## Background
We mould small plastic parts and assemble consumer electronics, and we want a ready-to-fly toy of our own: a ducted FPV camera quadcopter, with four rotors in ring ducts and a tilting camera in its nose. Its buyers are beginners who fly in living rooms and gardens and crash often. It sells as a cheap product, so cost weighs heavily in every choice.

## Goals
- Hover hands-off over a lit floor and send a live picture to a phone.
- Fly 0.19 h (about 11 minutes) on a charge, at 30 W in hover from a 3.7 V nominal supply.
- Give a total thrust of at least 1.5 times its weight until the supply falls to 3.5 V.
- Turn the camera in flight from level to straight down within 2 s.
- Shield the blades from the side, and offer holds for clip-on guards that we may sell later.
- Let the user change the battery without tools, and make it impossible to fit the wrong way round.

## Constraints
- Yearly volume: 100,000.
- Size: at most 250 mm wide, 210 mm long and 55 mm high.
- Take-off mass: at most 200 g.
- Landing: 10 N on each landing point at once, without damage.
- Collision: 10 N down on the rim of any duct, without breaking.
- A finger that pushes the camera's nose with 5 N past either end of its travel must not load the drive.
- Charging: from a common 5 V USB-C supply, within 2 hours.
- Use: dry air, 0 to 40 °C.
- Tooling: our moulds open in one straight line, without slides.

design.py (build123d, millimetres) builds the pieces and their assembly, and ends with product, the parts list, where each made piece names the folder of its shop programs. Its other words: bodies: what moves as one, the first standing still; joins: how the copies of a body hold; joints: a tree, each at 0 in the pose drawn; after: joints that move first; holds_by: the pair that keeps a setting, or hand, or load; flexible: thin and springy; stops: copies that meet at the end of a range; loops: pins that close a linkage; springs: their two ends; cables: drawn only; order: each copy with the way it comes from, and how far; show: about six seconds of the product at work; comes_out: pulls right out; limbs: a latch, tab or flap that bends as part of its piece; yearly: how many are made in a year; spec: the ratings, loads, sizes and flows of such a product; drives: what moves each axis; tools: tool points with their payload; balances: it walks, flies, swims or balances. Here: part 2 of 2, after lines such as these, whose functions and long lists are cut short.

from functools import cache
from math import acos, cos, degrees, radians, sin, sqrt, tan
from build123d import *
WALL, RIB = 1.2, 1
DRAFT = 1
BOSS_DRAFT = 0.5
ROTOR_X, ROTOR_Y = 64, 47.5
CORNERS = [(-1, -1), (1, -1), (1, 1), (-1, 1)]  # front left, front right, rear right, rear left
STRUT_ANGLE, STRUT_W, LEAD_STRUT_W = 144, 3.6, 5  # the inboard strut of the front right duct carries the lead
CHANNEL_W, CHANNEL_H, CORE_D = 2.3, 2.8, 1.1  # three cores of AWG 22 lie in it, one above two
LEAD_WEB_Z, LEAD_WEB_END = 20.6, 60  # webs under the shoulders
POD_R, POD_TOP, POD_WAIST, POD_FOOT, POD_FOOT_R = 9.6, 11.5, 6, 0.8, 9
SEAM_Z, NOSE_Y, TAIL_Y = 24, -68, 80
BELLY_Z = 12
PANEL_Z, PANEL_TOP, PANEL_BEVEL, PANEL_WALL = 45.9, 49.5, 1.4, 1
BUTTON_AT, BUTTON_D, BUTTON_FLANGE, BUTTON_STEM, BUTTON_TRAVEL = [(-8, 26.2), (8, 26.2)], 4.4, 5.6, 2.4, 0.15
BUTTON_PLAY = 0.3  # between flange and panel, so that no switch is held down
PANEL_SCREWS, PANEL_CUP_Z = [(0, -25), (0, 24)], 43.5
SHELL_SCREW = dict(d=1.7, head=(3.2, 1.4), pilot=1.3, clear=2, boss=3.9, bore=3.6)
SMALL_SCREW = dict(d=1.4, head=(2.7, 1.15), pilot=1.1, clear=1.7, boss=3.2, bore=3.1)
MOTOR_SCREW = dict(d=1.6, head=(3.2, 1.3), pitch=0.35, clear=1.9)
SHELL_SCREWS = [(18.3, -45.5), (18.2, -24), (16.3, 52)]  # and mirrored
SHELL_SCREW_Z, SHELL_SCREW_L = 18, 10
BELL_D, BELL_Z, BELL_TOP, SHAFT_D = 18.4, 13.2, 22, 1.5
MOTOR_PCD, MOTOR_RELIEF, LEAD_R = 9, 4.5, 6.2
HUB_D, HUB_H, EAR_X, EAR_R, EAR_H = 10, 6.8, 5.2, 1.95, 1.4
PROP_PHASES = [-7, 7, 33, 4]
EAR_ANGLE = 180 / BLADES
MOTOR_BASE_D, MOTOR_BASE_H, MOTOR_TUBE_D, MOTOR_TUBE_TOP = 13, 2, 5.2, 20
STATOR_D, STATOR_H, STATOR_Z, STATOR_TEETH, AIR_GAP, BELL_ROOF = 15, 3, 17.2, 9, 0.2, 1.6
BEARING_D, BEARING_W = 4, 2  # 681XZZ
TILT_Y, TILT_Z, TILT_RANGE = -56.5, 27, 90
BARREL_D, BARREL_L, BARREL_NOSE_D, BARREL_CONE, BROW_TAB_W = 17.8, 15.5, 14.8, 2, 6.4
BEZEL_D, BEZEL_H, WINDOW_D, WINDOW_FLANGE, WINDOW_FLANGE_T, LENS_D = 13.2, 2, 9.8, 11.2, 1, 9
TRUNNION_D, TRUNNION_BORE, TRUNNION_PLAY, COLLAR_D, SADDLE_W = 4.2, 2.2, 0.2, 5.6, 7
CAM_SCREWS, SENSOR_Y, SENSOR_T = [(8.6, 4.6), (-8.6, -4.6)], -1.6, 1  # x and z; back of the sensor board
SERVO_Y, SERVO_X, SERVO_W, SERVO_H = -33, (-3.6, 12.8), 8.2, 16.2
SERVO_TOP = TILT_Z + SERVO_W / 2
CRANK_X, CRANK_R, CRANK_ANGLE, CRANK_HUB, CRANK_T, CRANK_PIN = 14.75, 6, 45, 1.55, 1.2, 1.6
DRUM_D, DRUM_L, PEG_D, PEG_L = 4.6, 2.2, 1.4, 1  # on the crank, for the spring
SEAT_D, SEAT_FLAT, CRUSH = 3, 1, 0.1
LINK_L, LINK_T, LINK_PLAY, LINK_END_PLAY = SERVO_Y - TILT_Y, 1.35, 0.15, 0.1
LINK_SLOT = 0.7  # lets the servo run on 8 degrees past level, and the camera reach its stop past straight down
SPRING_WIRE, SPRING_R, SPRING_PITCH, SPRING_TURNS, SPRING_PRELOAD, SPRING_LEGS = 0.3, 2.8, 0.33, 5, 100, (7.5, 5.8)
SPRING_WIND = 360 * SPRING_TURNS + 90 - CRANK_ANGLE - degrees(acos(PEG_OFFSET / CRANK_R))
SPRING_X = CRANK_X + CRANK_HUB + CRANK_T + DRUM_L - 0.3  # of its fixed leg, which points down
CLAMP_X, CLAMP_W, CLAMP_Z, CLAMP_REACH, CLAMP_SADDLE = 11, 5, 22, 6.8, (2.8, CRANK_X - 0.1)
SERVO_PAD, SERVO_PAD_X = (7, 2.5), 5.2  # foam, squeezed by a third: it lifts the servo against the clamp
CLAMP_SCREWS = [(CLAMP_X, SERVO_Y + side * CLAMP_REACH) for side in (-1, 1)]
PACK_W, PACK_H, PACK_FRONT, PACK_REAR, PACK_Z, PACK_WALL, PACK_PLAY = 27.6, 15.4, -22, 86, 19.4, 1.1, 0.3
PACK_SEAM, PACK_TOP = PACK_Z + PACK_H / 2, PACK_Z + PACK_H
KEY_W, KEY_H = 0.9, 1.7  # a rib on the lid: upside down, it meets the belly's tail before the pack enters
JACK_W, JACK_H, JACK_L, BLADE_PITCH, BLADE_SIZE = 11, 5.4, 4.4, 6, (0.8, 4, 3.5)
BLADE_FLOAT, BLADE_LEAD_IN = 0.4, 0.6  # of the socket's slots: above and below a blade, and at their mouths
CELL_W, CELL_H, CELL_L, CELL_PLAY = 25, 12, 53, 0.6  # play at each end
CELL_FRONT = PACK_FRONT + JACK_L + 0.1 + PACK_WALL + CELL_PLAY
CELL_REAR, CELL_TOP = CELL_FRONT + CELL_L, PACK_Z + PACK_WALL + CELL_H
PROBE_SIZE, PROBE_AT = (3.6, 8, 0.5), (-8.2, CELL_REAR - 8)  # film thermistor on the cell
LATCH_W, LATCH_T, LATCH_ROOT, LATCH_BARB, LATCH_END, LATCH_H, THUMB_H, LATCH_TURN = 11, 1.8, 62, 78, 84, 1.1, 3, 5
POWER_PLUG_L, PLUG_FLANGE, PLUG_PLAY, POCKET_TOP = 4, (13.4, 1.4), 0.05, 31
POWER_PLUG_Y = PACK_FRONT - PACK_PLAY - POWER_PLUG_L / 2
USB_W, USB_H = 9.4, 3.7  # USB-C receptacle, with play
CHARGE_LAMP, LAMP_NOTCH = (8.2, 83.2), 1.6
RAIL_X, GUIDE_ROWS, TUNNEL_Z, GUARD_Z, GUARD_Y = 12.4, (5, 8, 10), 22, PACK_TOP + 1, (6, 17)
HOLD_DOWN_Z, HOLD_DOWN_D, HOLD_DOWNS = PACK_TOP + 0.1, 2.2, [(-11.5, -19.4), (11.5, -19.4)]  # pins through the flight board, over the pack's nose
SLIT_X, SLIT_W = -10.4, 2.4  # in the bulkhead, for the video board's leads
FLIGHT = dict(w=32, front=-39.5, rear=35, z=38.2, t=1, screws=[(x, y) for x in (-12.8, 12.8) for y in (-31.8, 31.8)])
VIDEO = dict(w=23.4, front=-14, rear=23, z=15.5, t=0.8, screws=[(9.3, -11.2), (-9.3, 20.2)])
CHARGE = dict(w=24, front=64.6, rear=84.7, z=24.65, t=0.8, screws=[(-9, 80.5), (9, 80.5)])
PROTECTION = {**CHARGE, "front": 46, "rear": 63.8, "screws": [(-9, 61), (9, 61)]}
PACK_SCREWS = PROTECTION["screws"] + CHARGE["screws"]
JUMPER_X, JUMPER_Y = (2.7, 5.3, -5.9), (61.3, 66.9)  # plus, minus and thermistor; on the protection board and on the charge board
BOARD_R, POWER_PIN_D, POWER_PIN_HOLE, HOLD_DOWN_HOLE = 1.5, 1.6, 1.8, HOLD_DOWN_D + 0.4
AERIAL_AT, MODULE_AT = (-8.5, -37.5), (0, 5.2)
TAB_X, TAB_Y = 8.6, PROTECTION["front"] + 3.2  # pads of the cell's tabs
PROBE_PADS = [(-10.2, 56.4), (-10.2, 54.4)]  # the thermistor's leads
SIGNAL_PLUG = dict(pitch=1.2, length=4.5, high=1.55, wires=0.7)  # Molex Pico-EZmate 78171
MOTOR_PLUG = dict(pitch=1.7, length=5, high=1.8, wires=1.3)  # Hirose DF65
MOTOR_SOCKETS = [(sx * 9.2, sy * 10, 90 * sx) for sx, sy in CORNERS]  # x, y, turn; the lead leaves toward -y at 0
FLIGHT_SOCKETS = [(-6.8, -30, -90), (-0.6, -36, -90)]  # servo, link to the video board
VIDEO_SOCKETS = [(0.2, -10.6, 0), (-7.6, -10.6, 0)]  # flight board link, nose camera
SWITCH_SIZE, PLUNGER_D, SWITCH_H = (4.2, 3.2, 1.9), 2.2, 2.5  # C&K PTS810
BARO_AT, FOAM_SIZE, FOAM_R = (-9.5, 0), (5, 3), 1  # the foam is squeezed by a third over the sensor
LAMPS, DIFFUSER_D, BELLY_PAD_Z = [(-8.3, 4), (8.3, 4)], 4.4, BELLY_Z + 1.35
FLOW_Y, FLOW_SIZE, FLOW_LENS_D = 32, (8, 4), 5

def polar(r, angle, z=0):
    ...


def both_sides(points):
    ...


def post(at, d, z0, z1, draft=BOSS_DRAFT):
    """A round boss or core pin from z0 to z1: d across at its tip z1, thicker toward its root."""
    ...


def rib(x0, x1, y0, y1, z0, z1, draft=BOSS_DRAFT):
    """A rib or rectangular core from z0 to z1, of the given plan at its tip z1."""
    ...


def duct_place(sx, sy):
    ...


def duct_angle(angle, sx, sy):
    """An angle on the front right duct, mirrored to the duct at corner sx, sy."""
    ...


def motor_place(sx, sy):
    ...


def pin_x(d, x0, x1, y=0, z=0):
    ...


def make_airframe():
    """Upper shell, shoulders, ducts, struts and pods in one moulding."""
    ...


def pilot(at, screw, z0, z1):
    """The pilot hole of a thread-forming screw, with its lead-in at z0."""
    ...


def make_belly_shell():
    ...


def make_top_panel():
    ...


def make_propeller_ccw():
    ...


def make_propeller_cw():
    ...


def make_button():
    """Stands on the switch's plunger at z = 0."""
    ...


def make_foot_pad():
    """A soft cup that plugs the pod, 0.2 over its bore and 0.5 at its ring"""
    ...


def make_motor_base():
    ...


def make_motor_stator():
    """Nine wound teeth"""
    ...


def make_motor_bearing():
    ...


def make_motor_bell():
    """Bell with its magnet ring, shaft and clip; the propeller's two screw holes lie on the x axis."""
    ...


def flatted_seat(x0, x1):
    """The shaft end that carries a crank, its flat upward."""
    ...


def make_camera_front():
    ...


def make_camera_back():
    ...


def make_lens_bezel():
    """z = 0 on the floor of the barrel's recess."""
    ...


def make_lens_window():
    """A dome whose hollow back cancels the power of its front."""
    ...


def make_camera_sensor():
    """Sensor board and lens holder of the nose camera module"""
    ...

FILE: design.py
def make_camera_lens():
    root, tip = SENSOR_Y - SENSOR_T - 3.5, BEZEL_H - BARREL_L + 0.1
    with BuildPart() as lens:
        with BuildSketch():
            with BuildLine():
                r = LENS_D / 2
                Polyline((0, tip + 0.3), (0, root), (r - 1, root), (r - 1, tip + 3), (r, tip + 3), (r, tip), (r - 0.8, tip), (r - 1.5, tip + 0.7), (r - 2, tip + 0.7), (r - 2.3, tip + 1))
                TangentArc((0, tip + 0.3), (r - 2.3, tip + 1), tangent=(1, 0))
            make_face()
        revolve(axis=Axis.Y)
    return lens.part


def make_servo_case():
    """About its shaft, which lies along x."""
    with BuildPart() as case:
        with BuildSketch(Plane.YZ.offset(SERVO_X[0])), Locations((0, (SERVO_W - SERVO_H) / 2)):
            RectangleRounded(SERVO_W, SERVO_H, 0.6)
        extrude(amount=SERVO_X[1] - SERVO_X[0])
        add(pin_x(SEAT_D + 0.06, SERVO_X[1] - 4, SERVO_X[1]), mode=Mode.SUBTRACT)
    return case.part


def make_servo_output():
    with BuildPart() as output:
        add([pin_x(SEAT_D, SERVO_X[1] - 3.95, CRANK_X), pin_x(TRUNNION_D, SERVO_X[1] + 0.05, CRANK_X)])
        add(flatted_seat(CRANK_X, CRANK_X + CRANK_HUB + CRANK_T))
    return output.part


def make_crank():
    """z along the shaft, outward; the arm along x. Three crush ribs in its bore grip the flatted seat. Drum and peg carry the spring."""
    face = CRANK_HUB + CRANK_T
    with BuildPart() as crank:
        with BuildSketch(Plane.XY.offset(CRANK_HUB)) as plan:
            Circle(2.6)
            SlotCenterPoint((CRANK_R / 2, 0), (CRANK_R, 0), 3.2)
            fillet([v for v in plan.vertices() if 1 < v.X < 3], 2)
        extrude(amount=CRANK_T, taper=DRAFT)
        add([post((0, 0), 4.8, CRANK_HUB, 0), post((CRANK_R, 0), CRANK_PIN, CRANK_HUB, 0, 0)])
        chamfer(crank.edges().group_by(Axis.Z)[0].sort_by(SortBy.LENGTH)[0], 0.3)
        add([post((0, 0), DRUM_D, face, face + DRUM_L), post((CRANK_R, 0), PEG_D - 0.02, face, face + PEG_L)])
        with BuildSketch():
            Circle(SEAT_D / 2 - 0.02)
            with Locations(Location(polar(SEAT_FLAT - 0.02 + 1, CRANK_ANGLE), CRANK_ANGLE)):
                Rectangle(2, 4, mode=Mode.SUBTRACT)
            with Locations(*[polar(SEAT_D / 2 - CRUSH + 0.3, CRANK_ANGLE + a) for a in (100, 180, 260)]):
                Circle(0.3, mode=Mode.SUBTRACT)
        extrude(amount=face + DRUM_L, mode=Mode.SUBTRACT)
        add(post((0, 0), SEAT_D - 0.3, -0.05, 0.3, 45), mode=Mode.SUBTRACT)
    return crank.part


def make_link():
    with BuildPart() as link:
        with BuildSketch() as plan:
            SlotCenterPoint((LINK_L / 2, 0), (LINK_L, 0), 2)
            with Locations((-LINK_SLOT / 2, 0)):
                SlotOverall(LINK_SLOT + 3.8, 3.8)
            with Locations((LINK_L, 0)):
                Circle(1.9)
            fillet([v for v in plan.vertices() if 0.5 < abs(v.Y) < 1.5], 0.6)
        extrude(amount=LINK_T, taper=DRAFT)
        bore = CRANK_PIN + LINK_PLAY
        add([post((LINK_L, 0), bore, 0, LINK_T, 0), post((LINK_L, 0), bore, LINK_T + 0.05, LINK_T - 0.2, 45)], mode=Mode.SUBTRACT)
        for depth, taper in ((-LINK_T, 0), (0.25, -45)):  # the slot for the camera's pin, and its lead-in
            with BuildSketch(Plane.XY.offset(LINK_T - 0.2)), Locations((-LINK_SLOT / 2, 0)):
                SlotOverall(LINK_SLOT + bore, bore)
            extrude(amount=depth, taper=taper, mode=Mode.SUBTRACT)
    return link.part


@cache
def spring_path():
    """The wire's centre line: the fixed leg, the coil up the z axis, and the leg on the crank's peg."""
    with BuildLine() as path:
        coil = Helix(SPRING_PITCH, SPRING_PITCH * SPRING_WIND / 360, SPRING_R, lefthand=True)
        Line(coil @ 0 - (coil % 0) * SPRING_LEGS[0], coil @ 0)
        Line(coil @ 1, coil @ 1 + (coil % 1) * SPRING_LEGS[1])
    return Wire(path.edges())


def make_tilt_spring():
    path = spring_path()
    with BuildPart() as spring:
        with BuildSketch(Plane(path @ 0, z_dir=path % 0)):
            Circle(SPRING_WIRE / 2)
        sweep(path=path, is_frenet=True)
    return spring.part


def clamp_throat():
    return rib(-CLAMP_X, CLAMP_X, -SERVO_W / 2 - 0.1, SERVO_W / 2 + 0.1, -1, SERVO_TOP - CLAMP_Z)


def make_servo_clamp():
    """A saddle over the servo, whose end and fin keep the link on both pins; z = 0 under its ears."""
    half, high, reach = SERVO_W / 2 + 0.1, SERVO_TOP - CLAMP_Z, CLAMP_REACH + 1.7
    inner, outer = (x - CLAMP_X for x in CLAMP_SADDLE)
    with BuildPart() as clamp:
        add(rib(-CLAMP_W / 2, CLAMP_W / 2 + 0.5, -reach, reach, 0, WALL, DRAFT))
        add([rib(inner, outer, -half - 1.1, half + 1.1, 0, high + WALL), rib(outer - 1, outer, -reach - 0.1, -half, 0, high + WALL)])
        add(clamp_throat(), mode=Mode.SUBTRACT)
        add([post((0, side * CLAMP_REACH), SMALL_SCREW["clear"], 0, WALL, 0) for side in (1, -1)], mode=Mode.SUBTRACT)
    return clamp.part


def pack_half(way, wall=0):
    """Lid (1) or tray (-1) of the battery's case; with wall, the room inside it."""
    with BuildPart() as half:
        with BuildSketch(Plane.XY.offset(PACK_SEAM)), Locations((0, (PACK_FRONT + PACK_REAR) / 2)):
            RectangleRounded(PACK_W - 2 * wall, PACK_REAR - PACK_FRONT - 2 * wall, 2 - wall)
        extrude(amount=way * (PACK_H / 2 - wall), taper=BOSS_DRAFT)
        fillet(half.edges().group_by(Axis.Z)[-(way > 0)], 0.3 if wall else 0.6)
    return half.part


def pack_ports(way):
    """Notches for the socket in front and the charging port behind."""
    return [rib(-w / 2, w / 2, y - 1.5, y + 1.5, PACK_SEAM - way, PACK_SEAM + way * h / 2, DRAFT) for w, h, y in ((JACK_W + 0.1, JACK_H + 0.1, PACK_FRONT), (USB_W, USB_H, PACK_REAR))]


def lamp_notch():
    """In the tray's rear wall, beside the charging port: the charge lamp shines through it."""
    x = CHARGE_LAMP[0]
    return rib(x - LAMP_NOTCH / 2, x + LAMP_NOTCH / 2, PACK_REAR - 1.2, PACK_REAR + 1.5, PACK_SEAM + 1, PACK_SEAM - LAMP_NOTCH, 3)


def energy_director():
    """The ridge on the tray's rim that melts into the lid."""
    with BuildPart() as ridge:
        for inset, taper, mode in ((0.15, 45, Mode.ADD), (PACK_WALL - 0.15, -45, Mode.SUBTRACT)):
            with BuildSketch(Plane.XY.offset(PACK_SEAM)), Locations((0, (PACK_FRONT + PACK_REAR) / 2)):
                RectangleRounded(PACK_W - 2 * inset, PACK_REAR - PACK_FRONT - 2 * inset, 2 - inset)
            extrude(amount=0.3, taper=taper, mode=mode)
    return ridge.part


def make_battery_tray():
    floor, inner, cell_end = PACK_Z + PACK_WALL / 2, PACK_W / 2 - PACK_WALL, CELL_REAR + CELL_PLAY
    latch_stop = CHARGE["z"] - (LATCH_END - 1 - LATCH_ROOT) * sin(radians(LATCH_TURN)) - 0.05
    with BuildPart() as tray:
        add(pack_half(-1))
        add(pack_half(-1, PACK_WALL), mode=Mode.SUBTRACT)
        add(rib(-7, 7, CELL_FRONT - CELL_PLAY - PACK_WALL, CELL_FRONT - CELL_PLAY, floor, PACK_SEAM + JACK_H / 2 + 0.6))  # between socket and cell
        add(rib(-inner - 0.3, inner + 0.3, cell_end, cell_end + PACK_WALL, floor, PACK_SEAM - 2))  # behind the cell
        add([post(at, SMALL_SCREW["boss"], floor, CHARGE["z"]) for at in PACK_SCREWS])
        for side, y in both_sides([(1, TAB_Y), (1, JUMPER_Y[1])]):  # under the boards' front ends
            add(rib(side * (inner - 4), side * (inner + 0.3), y - 0.55, y + 0.55, floor, CHARGE["z"]))
        for x, y in both_sides([(1, PACK_FRONT + 3.5), (1, PROTECTION["front"] - 2)]):  # ribs that locate the lid
            add(rib(x * (inner - 1.6), x * (inner + 0.3), y - 0.55, y + 0.55, floor, PACK_SEAM))
            add(rib(x * (inner - 1.5), x * (inner - 0.12), y - 0.5, y + 0.5, PACK_SEAM, PACK_SEAM + 1.5, DRAFT))
        # the latch: a thick tongue, cut free of the floor, on a rib between two bosses
        add(rib(-PACK_SCREWS[1][0], PACK_SCREWS[1][0], LATCH_ROOT - 1.6, LATCH_ROOT - 0.4, floor, CHARGE["z"] - 1.5))
        add(rib(-LATCH_W / 2 - 0.2, LATCH_W / 2 + 0.2, LATCH_ROOT - 1, LATCH_END, floor, PACK_Z + LATCH_T))
        with BuildSketch(Plane.XY.offset(PACK_Z)), Locations((0, LATCH_ROOT)):
            Rectangle(LATCH_W + 2, LATCH_END + 0.6 - LATCH_ROOT, align=(Align.CENTER, Align.MIN))
            Rectangle(LATCH_W, LATCH_END - 0.4 - LATCH_ROOT, align=(Align.CENTER, Align.MIN), mode=Mode.SUBTRACT)
        extrude(amount=LATCH_T, mode=Mode.SUBTRACT)
        with BuildSketch(Plane.YZ):  # its barb, and the thumb's ridge, level with the belly's tail
            Polygon((LATCH_BARB - 3.5, PACK_Z), (LATCH_BARB - 0.5, PACK_Z - LATCH_H), (LATCH_BARB - 0.02, PACK_Z - LATCH_H), (LATCH_BARB, PACK_Z), align=None)
            Polygon((LATCH_END - 2.3, PACK_Z), (LATCH_END - 2, PACK_Z - THUMB_H), (LATCH_END - 0.7, PACK_Z - THUMB_H), (LATCH_END - 0.5, PACK_Z), align=None)
        extrude(amount=LATCH_W / 2 - 0.3, both=True)
        add(rib(-2, 2, LATCH_END - 2.3, LATCH_END - 1, floor, latch_stop))  # meets the charge board before the tongue is overbent
        add([pilot(at, SMALL_SCREW, CHARGE["z"], PACK_Z + PACK_WALL) for at in PACK_SCREWS], mode=Mode.SUBTRACT)
        add(energy_director())
        add([*pack_ports(-1), lamp_notch()], mode=Mode.SUBTRACT)
    return tray.part


def make_battery_lid():
    with BuildPart() as lid:
        add(pack_half(1))
        add(rib(-KEY_W / 2, KEY_W / 2, PACK_FRONT + 0.7, TAIL_Y, PACK_TOP - 0.1, PACK_TOP + KEY_H, DRAFT))
        add(pack_half(1, PACK_WALL), mode=Mode.SUBTRACT)
        add(pack_ports(1), mode=Mode.SUBTRACT)
        add([rib(-9, 9, y, y + 0.6, PACK_TOP - 0.1, PACK_TOP + 0.2, 30) for y in (TAIL_Y + 1.5, TAIL_Y + 3.5)])  # finger grip
    return lid.part


def make_thermistor():
    with BuildPart() as probe:
        Box(*PROBE_SIZE, align=(Align.CENTER, Align.CENTER, Align.MIN))
    return probe.part


def make_cell():
    with BuildPart() as cell:
        with BuildSketch(Plane.XZ):
            RectangleRounded(CELL_W, CELL_H, 2.5)
        extrude(amount=-CELL_L)
    return cell.part


def make_battery_socket():
    """Its mouth at y = 0. The contacts wipe the blades' sides, so these may float up and down."""
    thick, long, high = BLADE_SIZE
    with BuildPart() as jack:
        Box(JACK_W, JACK_L, JACK_H, align=(Align.CENTER, Align.MIN, Align.CENTER))
        with Locations((0, PACK_WALL + 0.1, 0)):
            Box(JACK_W + 2, 1.2, JACK_H + 1.6, align=(Align.CENTER, Align.MIN, Align.CENTER))
        for x in (-BLADE_PITCH / 2, BLADE_PITCH / 2):
            slot = (x - thick / 2, x + thick / 2, -high / 2 - BLADE_FLOAT, high / 2 + BLADE_FLOAT)
            add([rib(*slot, 0, depth, draft).rotate(Axis.X, -90) for depth, draft in ((long, 0), (BLADE_LEAD_IN, 35))], mode=Mode.SUBTRACT)
    return jack.part


def make_battery_plug():
    """Soldered under the flight board by two pins; its flanges slide into the belly's pocket. z = 0 at the blades."""
    high, foot = FLIGHT["z"] - PACK_SEAM, 0.4 - JACK_H / 2
    with BuildPart() as plug:
        with Locations((0, -POWER_PLUG_L / 2, foot)):
            Box(*PLUG_FLANGE, high - foot, align=(Align.CENTER, Align.MIN, Align.MIN))
            chamfer(plug.edges().group_by(Axis.Z)[0], 0.4)
        with Locations((0, 0, foot + 0.4)):
            Box(JACK_W, POWER_PLUG_L, high - foot - 0.4, align=(Align.CENTER, Align.CENTER, Align.MIN))
        with BuildSketch(*[Plane.YZ.offset(x) for x in (-BLADE_PITCH / 2, BLADE_PITCH / 2)]) as blades, Locations((POWER_PLUG_L / 2, 0)):
            Rectangle(*BLADE_SIZE[1:], align=(Align.MIN, Align.CENTER))
            chamfer(blades.vertices().group_by(Axis.X)[-1], BLADE_LEAD_IN)
        extrude(amount=BLADE_SIZE[0] / 2, both=True)
        add([post((x, 0), POWER_PIN_D, high, high + FLIGHT["t"] + 0.6, 0) for x in (-BLADE_PITCH / 2, BLADE_PITCH / 2)])
    return plug.part


def bare_board(size, holes=()):
    with BuildPart() as board:
        with BuildSketch():
            with Locations((0, (size["front"] + size["rear"]) / 2)):
                RectangleRounded(size["w"], size["rear"] - size["front"], BOARD_R)
            with Locations(*size["screws"]):
                Circle(SMALL_SCREW["clear"] / 2, mode=Mode.SUBTRACT)
            for at, d in holes:
                with Locations(at):
                    Circle(d / 2, mode=Mode.SUBTRACT)
        extrude(amount=size["t"])
    return board.part


def make_flight_board():
    pins = [((x, POWER_PLUG_Y), POWER_PIN_HOLE) for x in (-BLADE_PITCH / 2, BLADE_PITCH / 2)]
    return bare_board(FLIGHT, pins + [(at, HOLD_DOWN_HOLE) for at in HOLD_DOWNS])


def make_video_board():
    return bare_board(VIDEO)


def make_charge_board():
    return bare_board(CHARGE)


def make_protection_board():
    return bare_board(PROTECTION)


def lead_plug(kind, poles, grip=0.04):
    """Pressed down into its socket; the cut corner keys it, and its lead leaves toward -y."""
    with BuildPart() as plug:
        with BuildSketch(Plane.XY.offset(0.3)) as plan:
            Rectangle(poles * kind["pitch"] + 0.4 + grip, kind["length"] - 0.9 + grip)
            chamfer(plan.vertices().group_by(Axis.Y)[-1].sort_by(Axis.X)[0], 0.7)
        extrude(amount=kind["high"] - 0.3)
    return plug.part


def lead_socket(kind, poles):
    with BuildPart() as socket:
        Box(poles * kind["pitch"] + 1.8, kind["length"], kind["high"], align=(Align.CENTER, Align.CENTER, Align.MIN))
        add(lead_plug(kind, poles, 0), mode=Mode.SUBTRACT)
        with Locations((0, -kind["length"] / 2, kind["high"])):  # the wires lie in this notch
            Box(poles * kind["pitch"] - 0.6, 1, 2 * kind["wires"], mode=Mode.SUBTRACT)
    return socket.part


def make_switch_body():
    with BuildPart() as body:
        Box(*SWITCH_SIZE, align=(Align.CENTER, Align.CENTER, Align.MIN))
        add(post((0, 0), PLUNGER_D + 0.1, SWITCH_SIZE[2], 0.5, 0), mode=Mode.SUBTRACT)
    return body.part


def make_switch_plunger():
    with BuildPart() as plunger:
        add(post((0, 0), PLUNGER_D, 0.5 + BUTTON_TRAVEL, SWITCH_H, 0))
    return plunger.part


def foam_square(side, thickness):
    with BuildPart() as foam:
        with BuildSketch():
            RectangleRounded(side, side, FOAM_R)
        extrude(amount=thickness)
    return foam.part


def make_barometer_foam():
    return foam_square(*FOAM_SIZE)


def make_servo_pad():
    return foam_square(*SERVO_PAD)


def make_diffuser():
    """z = 0 under its flange."""
    with BuildPart() as lamp:
        add([post((0, 0), DIFFUSER_D + 2, 0, 1, DRAFT), post((0, 0), DIFFUSER_D, 0, BELLY_Z - BELLY_PAD_Z, DRAFT)])
    return lamp.part


def make_lower_camera():
    with BuildPart() as camera:
        Box(FLOW_SIZE[0], FLOW_SIZE[0], FLOW_SIZE[1], align=(Align.CENTER, Align.CENTER, Align.MIN))
        add(post((0, 0), FLOW_LENS_D, 0, -1, 0))
        add(post((0, 0), 1.6, -1.05, -0.6, 60), mode=Mode.SUBTRACT)
    return camera.part


def make_screw(kind, length):
    """Pan head with a cross recess; the shank points to -z."""
    d, h = kind["head"]
    with BuildPart() as screw:
        add(post((0, 0), d, 0, h, 0))
        fillet(screw.edges().sort_by(Axis.Z)[-1], h / 2)
        add(post((0, 0), kind["d"], 0, -length, 0))
        chamfer(screw.edges().sort_by(Axis.Z)[0], kind["d"] / 5)
        with BuildSketch(Plane.XY.offset(h)):
            Rectangle(d / 2, 0.4)
            Rectangle(0.4, d / 2)
        extrude(amount=-0.6 * h, mode=Mode.SUBTRACT)
    return screw.part


# Places
HANDS = [-1, 1, -1, 1]  # by corner: -1 clockwise, 1 anticlockwise
DOWN = Rot(0, 180, 0)  # turns a screw or socket to hang under its seat
CAMERA = Pos(0, TILT_Y, TILT_Z)
SERVO = Pos(0, SERVO_Y, TILT_Z)
LENS = CAMERA * Pos(0, BEZEL_H - BARREL_L, 0) * Rot(90, 0, 0)
ARM = Vector(0, sin(radians(CRANK_ANGLE)), cos(radians(CRANK_ANGLE)))
CRANKS = [Plane((CRANK_X, y, TILT_Z), x_dir=ARM, z_dir=(1, 0, 0)).location for y in (TILT_Y, SERVO_Y)]
PINS = [Vector(CRANK_X + CRANK_HUB - LINK_END_PLAY - LINK_T, y, TILT_Z) + ARM * CRANK_R for y in (TILT_Y, SERVO_Y)]
MOTORS = [motor_place(*c) for c in CORNERS]
PROPS = [duct_place(*c) * Pos(0, 0, BELL_TOP) * Rot(0, 0, a) for c, a in zip(CORNERS, PROP_PHASES)]
BELLS = [duct_place(*c) * Rot(0, 0, a + hand * EAR_ANGLE) for c, a, hand in zip(CORNERS, PROP_PHASES, HANDS)]
FLIGHT_TOP, VIDEO_TOP, CHARGE_TOP = (board["z"] + board["t"] for board in (FLIGHT, VIDEO, CHARGE))
SPRING = Plane((SPRING_X, TILT_Y, TILT_Z), x_dir=(0, 1, 0), z_dir=(-1, 0, 0)).location
SOCKETS = [Pos(x, y, FLIGHT["z"]) * Rot(0, 0, a) * DOWN for x, y, a in MOTOR_SOCKETS + FLIGHT_SOCKETS] + [Pos(x, y, VIDEO_TOP) * Rot(0, 0, a) for x, y, a in VIDEO_SOCKETS]

if __name__ == "__main__":
    motor_base, stator, bearing, bell = make_motor_base(), make_motor_stator(), make_motor_bearing(), make_motor_bell()
    foot_pad, button, crank, diffuser = make_foot_pad(), make_button(), make_crank(), make_diffuser()
    socket, plug, switch_body, plunger = lead_socket(SIGNAL_PLUG, 3), lead_plug(SIGNAL_PLUG, 3), make_switch_body(), make_switch_plunger()
    motor_socket, motor_plug = lead_socket(MOTOR_PLUG, 3), lead_plug(MOTOR_PLUG, 3)
    motor_screw, shell_screw = make_screw(MOTOR_SCREW, 3), make_screw(SHELL_SCREW, SHELL_SCREW_L)
    small_screw, long_screw = (make_screw(SMALL_SCREW, length) for length in (4, 8))
    assembly = Compound(children=[
        Location() * make_airframe(),  # Airframe-1
        Location() * make_belly_shell(),  # Belly shell-1
        *[Pos(*at, SHELL_SCREW_Z) * DOWN * shell_screw for at in both_sides(SHELL_SCREWS)],  # Shell screw
        Location() * make_top_panel(),  # Top panel-1
        *[Pos(*at, PANEL_CUP_Z) * DOWN * small_screw for at in PANEL_SCREWS],  # Panel screw
        *[Pos(*at, FLIGHT_TOP + SWITCH_H) * button for at in BUTTON_AT],  # Button
        *[place * motor_base for place in MOTORS],  # Motor base
        *[place * stator for place in MOTORS],  # Motor stator
        *[place * Pos(0, 0, z) * bearing for place in MOTORS for z in (POD_TOP, MOTOR_TUBE_TOP - BEARING_W)],  # Motor bearing
        *[place * bell for place in BELLS],  # Motor bell
        *[place * Pos(polar(MOTOR_PCD / 2, a, POD_TOP - WALL)) * DOWN * motor_screw for place in MOTORS for a in (60, 180, 300)],  # Motor screw
        *[place * foot_pad for place in MOTORS],  # Foot pad
        *[place * make_propeller_cw() for place in PROPS[0::2]],  # Propeller CW
        *[place * make_propeller_ccw() for place in PROPS[1::2]],  # Propeller CCW
        *[place * Pos(x, 0, BELL_TOP + EAR_H) * motor_screw for place in BELLS for x in (EAR_X, -EAR_X)],  # Propeller screw
        CAMERA * make_camera_front(),  # Camera front-1
        CAMERA * make_camera_back(),  # Camera back-1
        CAMERA * make_camera_sensor(),  # Camera sensor-1
        CAMERA * make_camera_lens(),  # Camera lens-1
        *[CAMERA * Pos(x, WALL, z) * Rot(-90, 0, 0) * long_screw for x, z in CAM_SCREWS],  # Camera screw
        LENS * make_lens_window(),  # Lens window-1
        LENS * make_lens_bezel(),  # Lens bezel-1
        Pos(SERVO_PAD_X, SERVO_Y, BELLY_Z + WALL) * make_servo_pad(),  # Servo pad-1
        SERVO * make_servo_case(),  # Servo case-1
        SERVO * make_servo_output(),  # Servo output-1
        *[place * crank for place in CRANKS],  # Crank
        Plane(PINS[0], x_dir=(0, 1, 0), z_dir=(1, 0, 0)).location * make_link(),  # Link-1
        SPRING * make_tilt_spring(),  # Tilt spring-1
        Pos(CLAMP_X, SERVO_Y, CLAMP_Z) * make_servo_clamp(),  # Servo clamp-1
        *[Pos(*at, CLAMP_Z + WALL) * small_screw for at in CLAMP_SCREWS],  # Clamp screw
        Pos(0, 0, FLIGHT["z"]) * make_flight_board(),  # Flight board-1
        *[Pos(*at, FLIGHT["z"]) * DOWN * small_screw for at in FLIGHT["screws"]],  # Flight board screw
        *[Pos(*at, FLIGHT_TOP) * switch_body for at in BUTTON_AT],  # Switch body
        *[Pos(*at, FLIGHT_TOP) * plunger for at in BUTTON_AT],  # Switch plunger
        Pos(0, POWER_PLUG_Y, PACK_SEAM) * make_battery_plug(),  # Battery plug-1
        *[place * motor_socket for place in SOCKETS[:4]],  # Motor socket
        *[place * motor_plug for place in SOCKETS[:4]],  # Motor plug
        *[place * socket for place in SOCKETS[4:-1]],  # Lead socket
        *[place * plug for place in SOCKETS[4:-1]],  # Lead plug
        SOCKETS[-1] * lead_socket(SIGNAL_PLUG, 4),  # Camera socket-1
        SOCKETS[-1] * lead_plug(SIGNAL_PLUG, 4),  # Camera plug-1
        Pos(*BARO_AT, FLIGHT_TOP) * make_barometer_foam(),  # Barometer foam-1
        Pos(0, 0, VIDEO["z"]) * make_video_board(),  # Video board-1
        *[Pos(*at, VIDEO_TOP) * small_screw for at in VIDEO["screws"]],  # Video board screw
        Pos(0, FLOW_Y, BELLY_PAD_Z) * make_lower_camera(),  # Lower camera-1
        *[Pos(*at, BELLY_PAD_Z) * diffuser for at in LAMPS],  # Diffuser
        Location() * make_battery_tray(),  # Battery tray-1
        Location() * make_battery_lid(),  # Battery lid-1
        Pos(0, CELL_FRONT, PACK_Z + PACK_WALL + CELL_H / 2) * make_cell(),  # Cell-1
        Pos(*PROBE_AT, CELL_TOP) * make_thermistor(),  # Thermistor-1
        Pos(0, PACK_FRONT, PACK_SEAM) * make_battery_socket(),  # Battery socket-1
        Pos(0, 0, CHARGE["z"]) * make_charge_board(),  # Charge board-1
        Pos(0, 0, CHARGE["z"]) * make_protection_board(),  # Protection board-1
        *[Pos(*at, CHARGE_TOP) * small_screw for at in PACK_SCREWS],  # Battery board screw
    ])


def copies(name, count, first=1):
    return [f"{name}-{k}" for k in range(first, first + count)]


def moulded(folder, material, finish):
    return {"folder": folder, "material": material, "finish": finish}


def bought(name, material, finish, grams, **more):
    return {"bought": name, "material": material, "finish": finish, "grams": grams, **more}


def tapped(points, z0, z1):
    return [{"male": False, "d": MOTOR_SCREW["d"], "pitch": MOTOR_SCREW["pitch"], "from": [p.X, p.Y, z0], "to": [p.X, p.Y, z1]} for p in points]


def way_point(body, place, point, heading):
    """A point of a cable and its heading there, both given in the coordinates of place."""
    at = (place * Pos(*point)).position
    return [body, list(at), list((place * Pos(Vector(point) + Vector(heading))).position - at)]


def at_plug(k, heading):
    kind = MOTOR_PLUG if k < 4 else SIGNAL_PLUG
    return way_point("frame", SOCKETS[k], (0, 0.4 - kind["length"] / 2, kind["high"] - kind["wires"] / 2 + 0.05), (0, heading, 0))


def cores(way, rows, d, colours, bunched=0):
    """Cores side by side along one way; rows: the direction in which they lie at each of its points.
    At the first bunched points, the middle one of three lies on the two others."""
    lays = []
    for n, ((body, at, heading), row) in enumerate(zip(way, rows)):
        across = Vector(heading).cross(Vector(row)).cross(Vector(heading)).normalized() * (d + 0.02)
        over = Vector(heading).normalized().cross(across) / sqrt(3)
        shifts = [(-across - over) / 2, over, (across - over) / 2] if n < bunched else [across * (k - (len(colours) - 1) / 2) for k in range(len(colours))]
        lays.append([[body, list(Vector(at) + shift), heading] for shift in shifts])
    return [{"d": d, "finish": f"{colour} rubber", "through": list(through)} for colour, through in zip(colours, zip(*lays))]


def motor_lead(k):
    """Down through the pod, along the channel of strut and webs, in at the belly's notch, up behind the guard and over it."""
    (sx, sy), place = CORNERS[k], MOTORS[k]
    way = [
        way_point("frame", place, (LEAD_R - 0.6, 0, STATOR_Z - 2.7), (0, 0, -1)),
        way_point("frame", place, (LEAD_R - 0.6, 0, POD_TOP - WALL), (0, 0, -1)),
        way_point("frame", place, (9.9, 0, 6.4), (1, 0, 0.15)),
        way_point("frame", place, (16, 0, 10.6), (1, 0, 0.6)),
        way_point("frame", place, (25, 0, 14.7), (1, 0, 0.35)),
        way_point("frame", place, (41, 0, 18.2), (1, 0, 0.15)),
        way_point("frame", place, (54, 0, LEAD_WEB_Z + 1.4), (1, 0, 0.3)),
        ["frame", [sx * 16.8, sy * 12.4, 27], [0, -sy * 0.3, 1]],
        ["frame", [sx * 16.8, sy * 10.3, 33.2], [0, -sy * 0.15, 1]],
        ["frame", [sx * 13.2, sy * 10, GUARD_Z + 1.2], [-sx, 0, 0]],
        at_plug(k, 1),
    ]
    return cores(way, [polar(1, duct_angle(STRUT_ANGLE, sx, sy) + 90)] * 7 + [(0, -sx, 0)] * 4, CORE_D, ["black"] * 3, 7)


GREY, BLACK, BRONZE = "#46505a plastic", "#262628 plastic", "#6e5a50 plastic"
MOTOR = "brushless outrunner motor 1503, 6500 rpm/V, 3.7 V 4.5 A (6 A peak), on two 681XZZ ball bearings"
SERVO_UNIT = "2 g micro servo without lugs, flatted 3 mm shaft, 3.7 V 0.25 A, 20 mN m, with gear train and potentiometer"
CAMERA_UNIT = "camera module 640 x 480, USB, 3.3 V 0.3 W, with lens"
SWITCH = "tact switch PTS810, 16 V 50 mA"
ROTORS = ["front left rotor", "front right rotor", "rear right rotor", "rear left rotor"]
PROP_COPIES = ["Propeller CW-1", "Propeller CCW-1", "Propeller CW-2", "Propeller CCW-2"]
FLIGHT_SOCKET_COPIES = [*copies("Motor socket", 4), *copies("Lead socket", 2)]
SPRING_TIPS = [list((SPRING * Pos(spring_path() @ end)).position) for end in (0, 1)]
BUTTONS = ["light button", "power button"]
UP, UNDER, AHEAD, BEHIND, RIGHT = [0, 0, 1], [0, 0, -1], [0, -1, 0], [0, 1, 0], [1, 0, 0]

product = {
    "name": "Ducted FPV camera quadcopter",
    "yearly": 100000,
    "pieces": {
        "Airframe": moulded("airframe", "ABS", GREY),
        "Belly shell": moulded("belly_shell", "ABS", GREY),
        "Top panel": moulded("top_panel", "ABS", BLACK),
        "Button": moulded("button", "ABS", BLACK),
        "Foot pad": moulded("foot_pad", "TPE", "black rubber"),
        "Propeller CW": moulded("propeller_cw", "PA6", BRONZE),
        "Propeller CCW": moulded("propeller_ccw", "PA6", BRONZE),
        "Camera front": moulded("camera_front", "ABS", BLACK),
        "Camera back": moulded("camera_back", "ABS", BLACK),
        "Lens bezel": moulded("lens_bezel", "ABS", BLACK),
        "Lens window": moulded("lens_window", "acrylic", "clear"),
        "Crank": moulded("crank", "acetal (POM)", "white plastic"),
        "Link": moulded("link", "PA6", "black plastic"),
        "Tilt spring": {"folder": "tilt_spring", "material": "stainless spring steel 301", "finish": "steel", "flexible": True},
        "Servo clamp": moulded("servo_clamp", "ABS", BLACK),
        "Diffuser": moulded("diffuser", "PC", "white plastic"),
        "Battery tray": moulded("battery_tray", "ABS", GREY),
        "Battery lid": moulded("battery_lid", "ABS", GREY),
        "Barometer foam": {"folder": "barometer_foam", "material": "foam", "finish": "black foam"},
        "Servo pad": {"folder": "servo_pad", "material": "foam", "finish": "black foam"},
        "Flight board": {"folder": "flight_board", "material": "FR4", "finish": "green plastic"},
        "Video board": {"folder": "video_board", "material": "FR4", "finish": "green plastic"},
        "Charge board": {"folder": "charge_board", "material": "FR4", "finish": "green plastic"},
        "Protection board": {"folder": "protection_board", "material": "FR4", "finish": "green plastic"},
        "Motor base": bought(MOTOR, "aluminium", "black paint", 0.9, threads=tapped([polar(MOTOR_PCD / 2, a) for a in (60, 180, 300)], POD_TOP, POD_TOP + MOTOR_BASE_H)),

        "Motor stator": bought(MOTOR, "copper", "copper", 3.6),
        "Motor bearing": bought(MOTOR, "steel", "steel", 0.15),
        "Motor bell": bought(MOTOR, "steel", "chrome", 3.7, threads=tapped([polar(EAR_X, a) for a in (0, 180)], BELL_TOP, BELL_TOP - BELL_ROOF)),
        "Servo case": bought(SERVO_UNIT, "ABS", "#23408e plastic", 2),
        "Servo output": bought(SERVO_UNIT, "acetal (POM)", "white plastic", 0.1),
        "Camera sensor": bought(CAMERA_UNIT, "FR4", "black plastic", 1.2),
        "Camera lens": bought(CAMERA_UNIT, "glass", "#7d8688 plastic", 0.8),
        "Lower camera": bought("optical-flow camera module 320 x 240, SPI, 3.3 V 0.1 W, on a flex", "ABS", "black plastic", 0.5),
        "Cell": bought("lithium-polymer pouch cell 122553, 3.7 V 1800 mAh 15 C", "aluminium", "aluminium", 31),
        "Thermistor": bought("film NTC thermistor 100k with leads", "PET", "orange plastic", 0.03),
        "Battery socket": bought("two-pole blade socket, 6 mm pitch, 25 A", "PA6", "black plastic", 0.7),
        "Battery plug": bought("two-pole blade plug for boards, with flanges, 6 mm pitch, 25 A", "PA6", "black plastic", 1.3),
        "Switch body": bought(SWITCH, "PA6", "steel", 0.05),
        "Switch plunger": bought(SWITCH, "PA6", "black plastic", 0.01),
        "Motor socket": bought("Hirose DF65-3P-1.7V header, 3 poles, 5 A", "PA6", "black plastic", 0.06),
        "Motor plug": bought("Hirose DF65-3S-1.7C keyed plug, 3 poles, 5 A with AWG 22", "PA6", "white plastic", 0.06),
        "Lead socket": bought("Molex Pico-EZmate 78171-0003 header, 3 poles, 3 A", "PA6", "black plastic", 0.04),
        "Lead plug": bought("Molex Pico-EZmate 78172-0003 keyed plug, 3 poles, 3 A", "PA6", "white plastic", 0.04),
        "Camera socket": bought("Molex Pico-EZmate 78171-0004 header, 4 poles, 3 A", "PA6", "black plastic", 0.05),
        "Camera plug": bought("Molex Pico-EZmate 78172-0004 keyed plug, 4 poles, 3 A", "PA6", "white plastic", 0.05),
        "Shell screw": {"bought": "TAPPING 1.7x10"},
        "Panel screw": {"bought": "TAPPING 1.4x4"},
        "Clamp screw": {"bought": "TAPPING 1.4x4"},
        "Flight board screw": {"bought": "TAPPING 1.4x4"},
        "Battery board screw": {"bought": "TAPPING 1.4x4"},
        "Video board screw": {"bought": "TAPPING 1.4x4"},
        "Camera screw": {"bought": "TAPPING 1.4x8"},
        # the metric screws come with a nylon locking patch, which is not drawn
        "Motor screw": {"bought": "ISO7045 M1.6x3"},
        "Propeller screw": {"bought": "ISO7045 M1.6x3"},
    },
    "bodies": {
        "frame": ["Airframe-1"],
        **{name: [f"Motor bell-{k + 1}", PROP_COPIES[k], *copies("Propeller screw", 2, 2 * k + 1)] for k, name in enumerate(ROTORS)},
        "camera": ["Camera front-1", "Camera back-1", "Camera sensor-1", "Camera lens-1", "Lens window-1", "Lens bezel-1", "Crank-1", *copies("Camera screw", 2)],
        "horn": ["Servo output-1", "Crank-2"],
        "link": ["Link-1"],
        "battery": ["Battery tray-1", "Battery lid-1", "Cell-1", "Thermistor-1", "Battery socket-1", "Charge board-1", "Protection board-1", *copies("Battery board screw", 4)],
        **{name: [f"Button-{k + 1}", f"Switch plunger-{k + 1}"] for k, name in enumerate(BUTTONS)},
    },
    "joins": [
        *[[pad, "Airframe-1", "press"] for pad in copies("Foot pad", 4)],
        ["Crank-1", "Camera front-1", "press"], ["Crank-2", "Servo output-1", "press"],
        *[[prop, bell, "press"] for prop, bell in zip(PROP_COPIES, copies("Motor bell", 4))],
        ["Lens bezel-1", "Camera front-1", "glue"],
        *[[part, "Belly shell-1", "glue"] for part in ("Lower camera-1", "Servo pad-1", *copies("Diffuser", 2))],
        ["Barometer foam-1", "Airframe-1", "glue"],
        *[[part, "Flight board-1", "solder"] for part in ("Battery plug-1", *copies("Switch body", 2), *FLIGHT_SOCKET_COPIES)],
        *[[part, "Video board-1", "solder"] for part in ("Lead socket-3", "Camera socket-1")],
        *[[plug, plug.replace("plug", "socket"), "press"] for plug in (*copies("Motor plug", 4), *copies("Lead plug", 3), "Camera plug-1")],
        # the cell, its thermistor and both foams stick by adhesive tape, and the weld is ultrasonic
        ["Cell-1", "Battery tray-1", "glue"], ["Thermistor-1", "Cell-1", "glue"], ["Battery lid-1", "Battery tray-1", "weld"],
    ],
    "joints": [
        *[{"name": name, "type": "hinge", "on": "frame", "moves": name, "at": [sx * ROTOR_X, sy * ROTOR_Y, STATOR_Z], "axis": [0, 0, hand]} for name, (sx, sy), hand in zip(ROTORS, CORNERS, HANDS)],
        {"name": "camera tilt", "type": "hinge", "on": "frame", "moves": "camera", "at": [0, TILT_Y, TILT_Z], "axis": RIGHT, "range": [0, TILT_RANGE]},
        {"name": "servo shaft", "type": "hinge", "on": "frame", "moves": "horn", "at": [SERVO_X[1], SERVO_Y, TILT_Z], "axis": RIGHT},
        {"name": "link pin", "type": "hinge", "on": "horn", "moves": "link", "at": list(PINS[1]), "axis": RIGHT},
        {"name": "battery", "type": "slide", "on": "frame", "moves": "battery", "at": [0, 0, PACK_SEAM], "axis": BEHIND, "range": [0, TAIL_Y - PACK_FRONT + 2],
         "comes_out": True, "after": {"latch": LATCH_TURN}, "holds_by": ["Battery tray-1", "Belly shell-1"]},
        *[{"name": name, "type": "slide", "on": "frame", "moves": name, "at": [*at, PANEL_Z], "axis": UNDER, "range": [-BUTTON_PLAY, BUTTON_TRAVEL],
           "holds_by": [f"Switch plunger-{k + 1}", f"Switch body-{k + 1}"]} for k, (name, at) in enumerate(zip(BUTTONS, BUTTON_AT))],
    ],
    "loops": [{"between": ["link", "camera"], "at": list(PINS[0]), "axis": RIGHT}],
    "limbs": [{"name": "latch", "of": "Battery tray-1", "box": [[-LATCH_W / 2 - 0.5, LATCH_ROOT, PACK_Z - THUMB_H - 0.5], [LATCH_W / 2 + 0.5, LATCH_END + 0.2, CHARGE["z"] - 1]],
               "at": [0, LATCH_ROOT, PACK_Z + LATCH_T / 2], "axis": RIGHT, "range": [0, LATCH_TURN]}],
    "springs": [{"copy": "Tilt spring-1", "from": ["frame", SPRING_TIPS[0]], "to": ["camera", SPRING_TIPS[1]]}],
    "stops": [
        *[{"joint": name, "at": -BUTTON_PLAY, "between": [f"Button-{k + 1}", "Top panel-1"]} for k, name in enumerate(BUTTONS)],
        *[{"joint": name, "at": BUTTON_TRAVEL, "between": [f"Switch plunger-{k + 1}", f"Switch body-{k + 1}"]} for k, name in enumerate(BUTTONS)],
        {"joint": "battery", "at": 0, "between": ["Battery tray-1", "Belly shell-1"]},
    ],
    "drives": [
        # 6500 rpm/V gives 1.47 mN m/A. Hovering takes 4.4 mN m and 3.2 A at 10,500 rpm, on 60% throttle. The controllers stop at
        # 14,000 rpm, 7.8 mN m and 5.5 A, a thrust of 1.8 times the weight, which the cell gives down to 3.65 V (1.65 times at 3.5 V)
        *[{"joint": name, "by": [f"Motor stator-{k + 1}", f"Motor bell-{k + 1}"], "rated": 0.006, "peak": 0.0078, "speed": 84000} for k, name in enumerate(ROTORS)],
        {"joint": "camera tilt", "by": ["Servo case-1", "Servo output-1"], "rated": 0.01, "peak": 0.02, "speed": 90},
    ],
    "tools": [{"on": "Lens window-1", "at": [0, TILT_Y - BARREL_L, TILT_Z], "payload_kg": 0}],
    "balances": True,
    # Rails
    #   cell, 3.7 V: protection board (2 milliohm shunt, trip at 24 A), two copper strips, blade socket and plug, the flight board's two main switches; 8.5 A hovering, 22 A peak
    #   USB-C, 5 V 1.4 A: charge board (1.5 A into the cell, 90 minutes), three jumpers, protection board, cell; its thermistor stops a hot charge
    #   3.3 V, 0.1 A: regulator on the flight board, for its processor, sensors, receiver and the four motor controllers, which all work down to 2.2 V
    #   3.3 V, 0.5 A: step-up converter (3.9 V) and regulator on the video board, for the WiFi module, both cameras and two lamps
    # Loads
    #   each motor: its own three-phase bridge, 5.5 A peak (4.5 A rms a pole), by a three-core lead under the inboard strut; back-EMF in place of an encoder
    #   tilt servo with its potentiometer: cell voltage and a pulse from the processor, by the servo lead
    #   video board: cell voltage and a serial line, by the link lead
    #   nose camera: USB of the WiFi module, by a lead through the hollow trunnion; lower camera: SPI, by its flat cable
    #   light button: an input of the processor
    #   power button: closes the main switches, behind which all loads lie. The processor holds them closed, and lets go at the next press,
    #   on a low cell or when its watchdog runs out
    # Servo lead and link lead have 40 mm of slack, so that the belly can be laid aside. It is stowed left of the servo,
    # before the bulkhead; half of it is drawn
    "cables": [
        *[core for k in range(4) for core in motor_lead(k)],
        *cores([  # servo lead, crimped like the link lead: plus (red) on pole 1, minus (brown) on pole 2, the pulse on pole 3
            ["frame", [SERVO_X[0], SERVO_Y, 19.5], [-1, 0, 0]], ["frame", [-11.5, SERVO_Y + 0.5, 20], [-1, 0.15, 0.2]],
            ["frame", [-17.5, -30.5, 27], UP], ["frame", [-15, -29.5, 34], [1, 0, 1]], at_plug(4, 1)],
            [BEHIND] * 5, 0.6, ["red", "brown", "orange"]),
        *cores([  # link lead to the video board
            at_plug(5, -1), ["frame", [-11, -37.5, 35.5], [-1, -0.2, -0.4]], ["frame", [-17.8, -38, 27.5], UNDER], ["frame", [-17.6, -34, 19], [0.1, 1, -0.6]],
            ["frame", [-13.6, -28.8, 17.4], [1, 0.9, 0]], ["frame", [SLIT_X, PACK_FRONT - 1, 17.4], BEHIND], ["frame", [-5, -18.2, 17.5], [1, 0.3, 0]], at_plug(6, 1)],
            [BEHIND, BEHIND, (1, 1, 0), RIGHT, RIGHT, RIGHT, AHEAD, RIGHT], 0.6, ["red", "black", "white"]),
        {"d": 1, "finish": "black rubber", "through": [  # nose camera lead: four cores in one sheath
            ["camera", [-3, TILT_Y, TILT_Z], [-1, 0, 0]], ["camera", [-CRANK_X + 0.5, TILT_Y, TILT_Z], [-1, 0, 0]],
            ["frame", [-17.6, TILT_Y + 3.6, TILT_Z - 0.3], [0, 1, -0.15]], ["frame", [-15.4, -45.5, 24.5], [0, 1, -0.3]],
            ["frame", [-13.5, -38, 18], [0.4, 1, -0.9]], ["frame", [-11, -30, 14.4], [0.2, 1, 0]], ["frame", [SLIT_X, PACK_FRONT - 0.5, 14.6], BEHIND], at_plug(7, 1)]},
        *cores([  # flat cable of the lower camera
            ["frame", [0, FLOW_Y - FLOW_SIZE[0] / 2, BELLY_PAD_Z + FLOW_SIZE[1] - 0.4], AHEAD], ["frame", [0, VIDEO["rear"] - 2, VIDEO_TOP + 0.3], AHEAD]],
            [RIGHT, RIGHT], 0.3, ["orange"] * 8),
        {"d": 0.6, "finish": "white rubber", "through": [  # control aerial: a wire with a free end
            ["frame", [*AERIAL_AT, FLIGHT_TOP], [0, -0.3, 1]], ["frame", [-12, -39.2, 40.8], [-1, -0.4, -0.3]], ["frame", [-15.4, -44, 38.4], [0, -1, -0.3]], ["frame", [-15.8, -60, 35.5], AHEAD]]},
        {"d": 0.8, "finish": "grey rubber", "through": [  # WiFi aerial: coaxial, drawn as one core
            ["frame", [6, 12, VIDEO_TOP + 0.6], [0.3, 1, 0.1]], ["frame", [8.5, 24, VIDEO_TOP + 1], [0, 1, -0.1]], ["frame", [8.5, 36, 15.5], BEHIND], ["frame", [8.5, 43, 15.5], BEHIND]]},
        *[{"d": 0.3, "finish": "nickel", "through": [  # nickel-plated copper strips, 4.5 mm wide in polyimide sleeves, drawn round
            ["battery", [x, PACK_FRONT + JACK_L - 1.2, PACK_SEAM + JACK_H / 2], UP], ["battery", [x, CELL_FRONT + 1, CELL_TOP + 0.4], BEHIND],
            ["battery", [x, CELL_REAR + 1, CELL_TOP + 0.4], BEHIND], ["battery", [x, TAB_Y, CHARGE_TOP + 0.15], BEHIND]]} for x in (-BLADE_PITCH / 2, BLADE_PITCH / 2)],
        *[{"d": 0.3, "finish": "nickel", "through": [  # the cell's tabs, 4.5 mm wide, drawn round
            ["battery", [x, CELL_REAR, PACK_SEAM], BEHIND], ["battery", [x, TAB_Y, CHARGE_TOP + 0.15], BEHIND]]} for x in (-TAB_X, TAB_X)],
        *[{"d": 0.3, "finish": "black rubber", "through": [  # the thermistor's leads
            ["battery", [PROBE_AT[0] + side * 0.5, PROBE_AT[1] + PROBE_SIZE[1] / 2, CELL_TOP + 0.25], BEHIND],
            ["battery", [x + side * 0.4, TAB_Y, CELL_TOP - 1], [0, 1, -0.3]], ["battery", [x, y, CHARGE_TOP], [0, 0.3, -1]]]} for side, (x, y) in zip((1, -1), PROBE_PADS)],
        *[{"d": 0.8, "finish": f"{colour} rubber", "through": [  # jumpers between the battery's two boards
            ["battery", [x, JUMPER_Y[0], CHARGE_TOP], UP], ["battery", [x, sum(JUMPER_Y) / 2, CHARGE_TOP + 2.8], BEHIND], ["battery", [x, JUMPER_Y[1], CHARGE_TOP], UNDER]]}
          for x, colour in zip(JUMPER_X, ("red", "black", "yellow"))],
    ],
    "order": [
        {"put": ["Airframe-1"]},
        {"put": copies("Button", 2), "from": UP, "travel": 12},
        {"put": ["Top panel-1"], "from": UP, "travel": 10},
        {"put": copies("Panel screw", 2), "from": UNDER, "travel": 45},
        {"put": ["Barometer foam-1"], "from": UNDER, "travel": 45},
        *[{"put": [f"Motor base-{k + 1}", f"Motor stator-{k + 1}", *copies("Motor bearing", 2, 2 * k + 1), f"Motor bell-{k + 1}"], "from": UP, "travel": 25} for k in range(4)],
        {"put": copies("Motor screw", 12), "from": UNDER, "travel": 15},
        {"put": copies("Foot pad", 4), "from": UNDER, "travel": 8},
        {"group": "flight board", "steps": [
            {"put": ["Flight board-1"]},
            *[{"put": [f"Switch body-{k}", f"Switch plunger-{k}"], "from": UP, "travel": 5} for k in (1, 2)],
            {"put": ["Battery plug-1", *FLIGHT_SOCKET_COPIES], "from": UNDER, "travel": 6}]},
        {"put": ["@flight board"], "from": UNDER, "travel": 45},
        {"put": copies("Flight board screw", 4), "from": UNDER, "travel": 45},
        {"put": copies("Motor plug", 4), "from": UNDER, "travel": 40},
        {"group": "belly", "steps": [
            {"put": ["Belly shell-1"]},
            {"put": ["Lower camera-1", "Servo pad-1", *copies("Diffuser", 2)], "from": UP, "travel": 20},
            {"group": "video board", "steps": [{"put": ["Video board-1"]}, {"put": ["Lead socket-3", "Camera socket-1"], "from": UP, "travel": 5}]},
            {"put": ["@video board"], "from": UP, "travel": 20},
            {"put": copies("Video board screw", 2), "from": UP, "travel": 20},
            {"group": "camera", "steps": [
                {"put": ["Camera front-1"]},
                {"put": ["Camera sensor-1", "Camera lens-1"], "from": BEHIND, "travel": 20},
                {"put": ["Camera back-1"], "from": BEHIND, "travel": 10},
                {"put": copies("Camera screw", 2), "from": BEHIND, "travel": 16},
                {"put": ["Lens window-1"], "from": AHEAD, "travel": 6},
                {"put": ["Lens bezel-1"], "from": AHEAD, "travel": 6},
                {"put": ["Crank-1"], "from": RIGHT, "travel": 8},
                {"put": ["Tilt spring-1"], "from": RIGHT, "travel": 8}]},
            {"put": ["@camera"], "from": UP, "travel": 25},
            {"group": "servo", "steps": [{"put": ["Servo case-1", "Servo output-1"]}, {"put": ["Crank-2"], "from": RIGHT, "travel": 8}]},
            {"put": ["@servo"], "from": UP, "travel": 25},
            {"put": ["Link-1"], "path": [[-CRANK_HUB, 0, 0], [0, 0, 15]]},
            {"put": ["Servo clamp-1"], "from": UP, "travel": 15},
            {"put": copies("Clamp screw", 2), "from": UP, "travel": 20},
            {"put": ["Lead plug-3", "Camera plug-1"], "from": UP, "travel": 20}]},
        {"put": copies("Lead plug", 2), "from": UNDER, "travel": 40},
        {"put": ["@belly"], "from": UNDER, "travel": 42},
        {"put": copies("Shell screw", 6), "from": UNDER, "travel": 30},
        {"put": PROP_COPIES, "from": UP, "travel": 15},
        {"put": copies("Propeller screw", 8), "from": UP, "travel": 15},
        {"group": "battery", "steps": [
            {"put": ["Battery tray-1"]},
            {"put": ["Cell-1", "Battery socket-1", "Protection board-1", "Charge board-1"], "from": UP, "travel": 15},
            {"put": ["Thermistor-1", *copies("Battery board screw", 4)], "from": UP, "travel": 12},
            {"put": ["Battery lid-1"], "from": UP, "travel": 12}]},
        {"put": ["@battery"], "from": BEHIND, "travel": 115},
    ],
    "show": [
        {"move": {"power button": BUTTON_TRAVEL}, "seconds": 0.3},
        {"move": {"power button": 0}, "seconds": 0.3},
        {"light": True, "seconds": 0.3},
        {"move": {name: 720 for name in ROTORS}, "seconds": 1.2, "steady": True},
        {"move": {**{name: 2520 for name in ROTORS}, "camera tilt": TILT_RANGE}, "seconds": 2, "steady": True},
        {"move": {**{name: 4320 for name in ROTORS}, "camera tilt": 0}, "seconds": 2, "steady": True},
    ],
    "spec": {"size": [220, 190, 50], "grams": 176, "volts": 3.7, "watts": 30, "run_hours": 0.19},
}
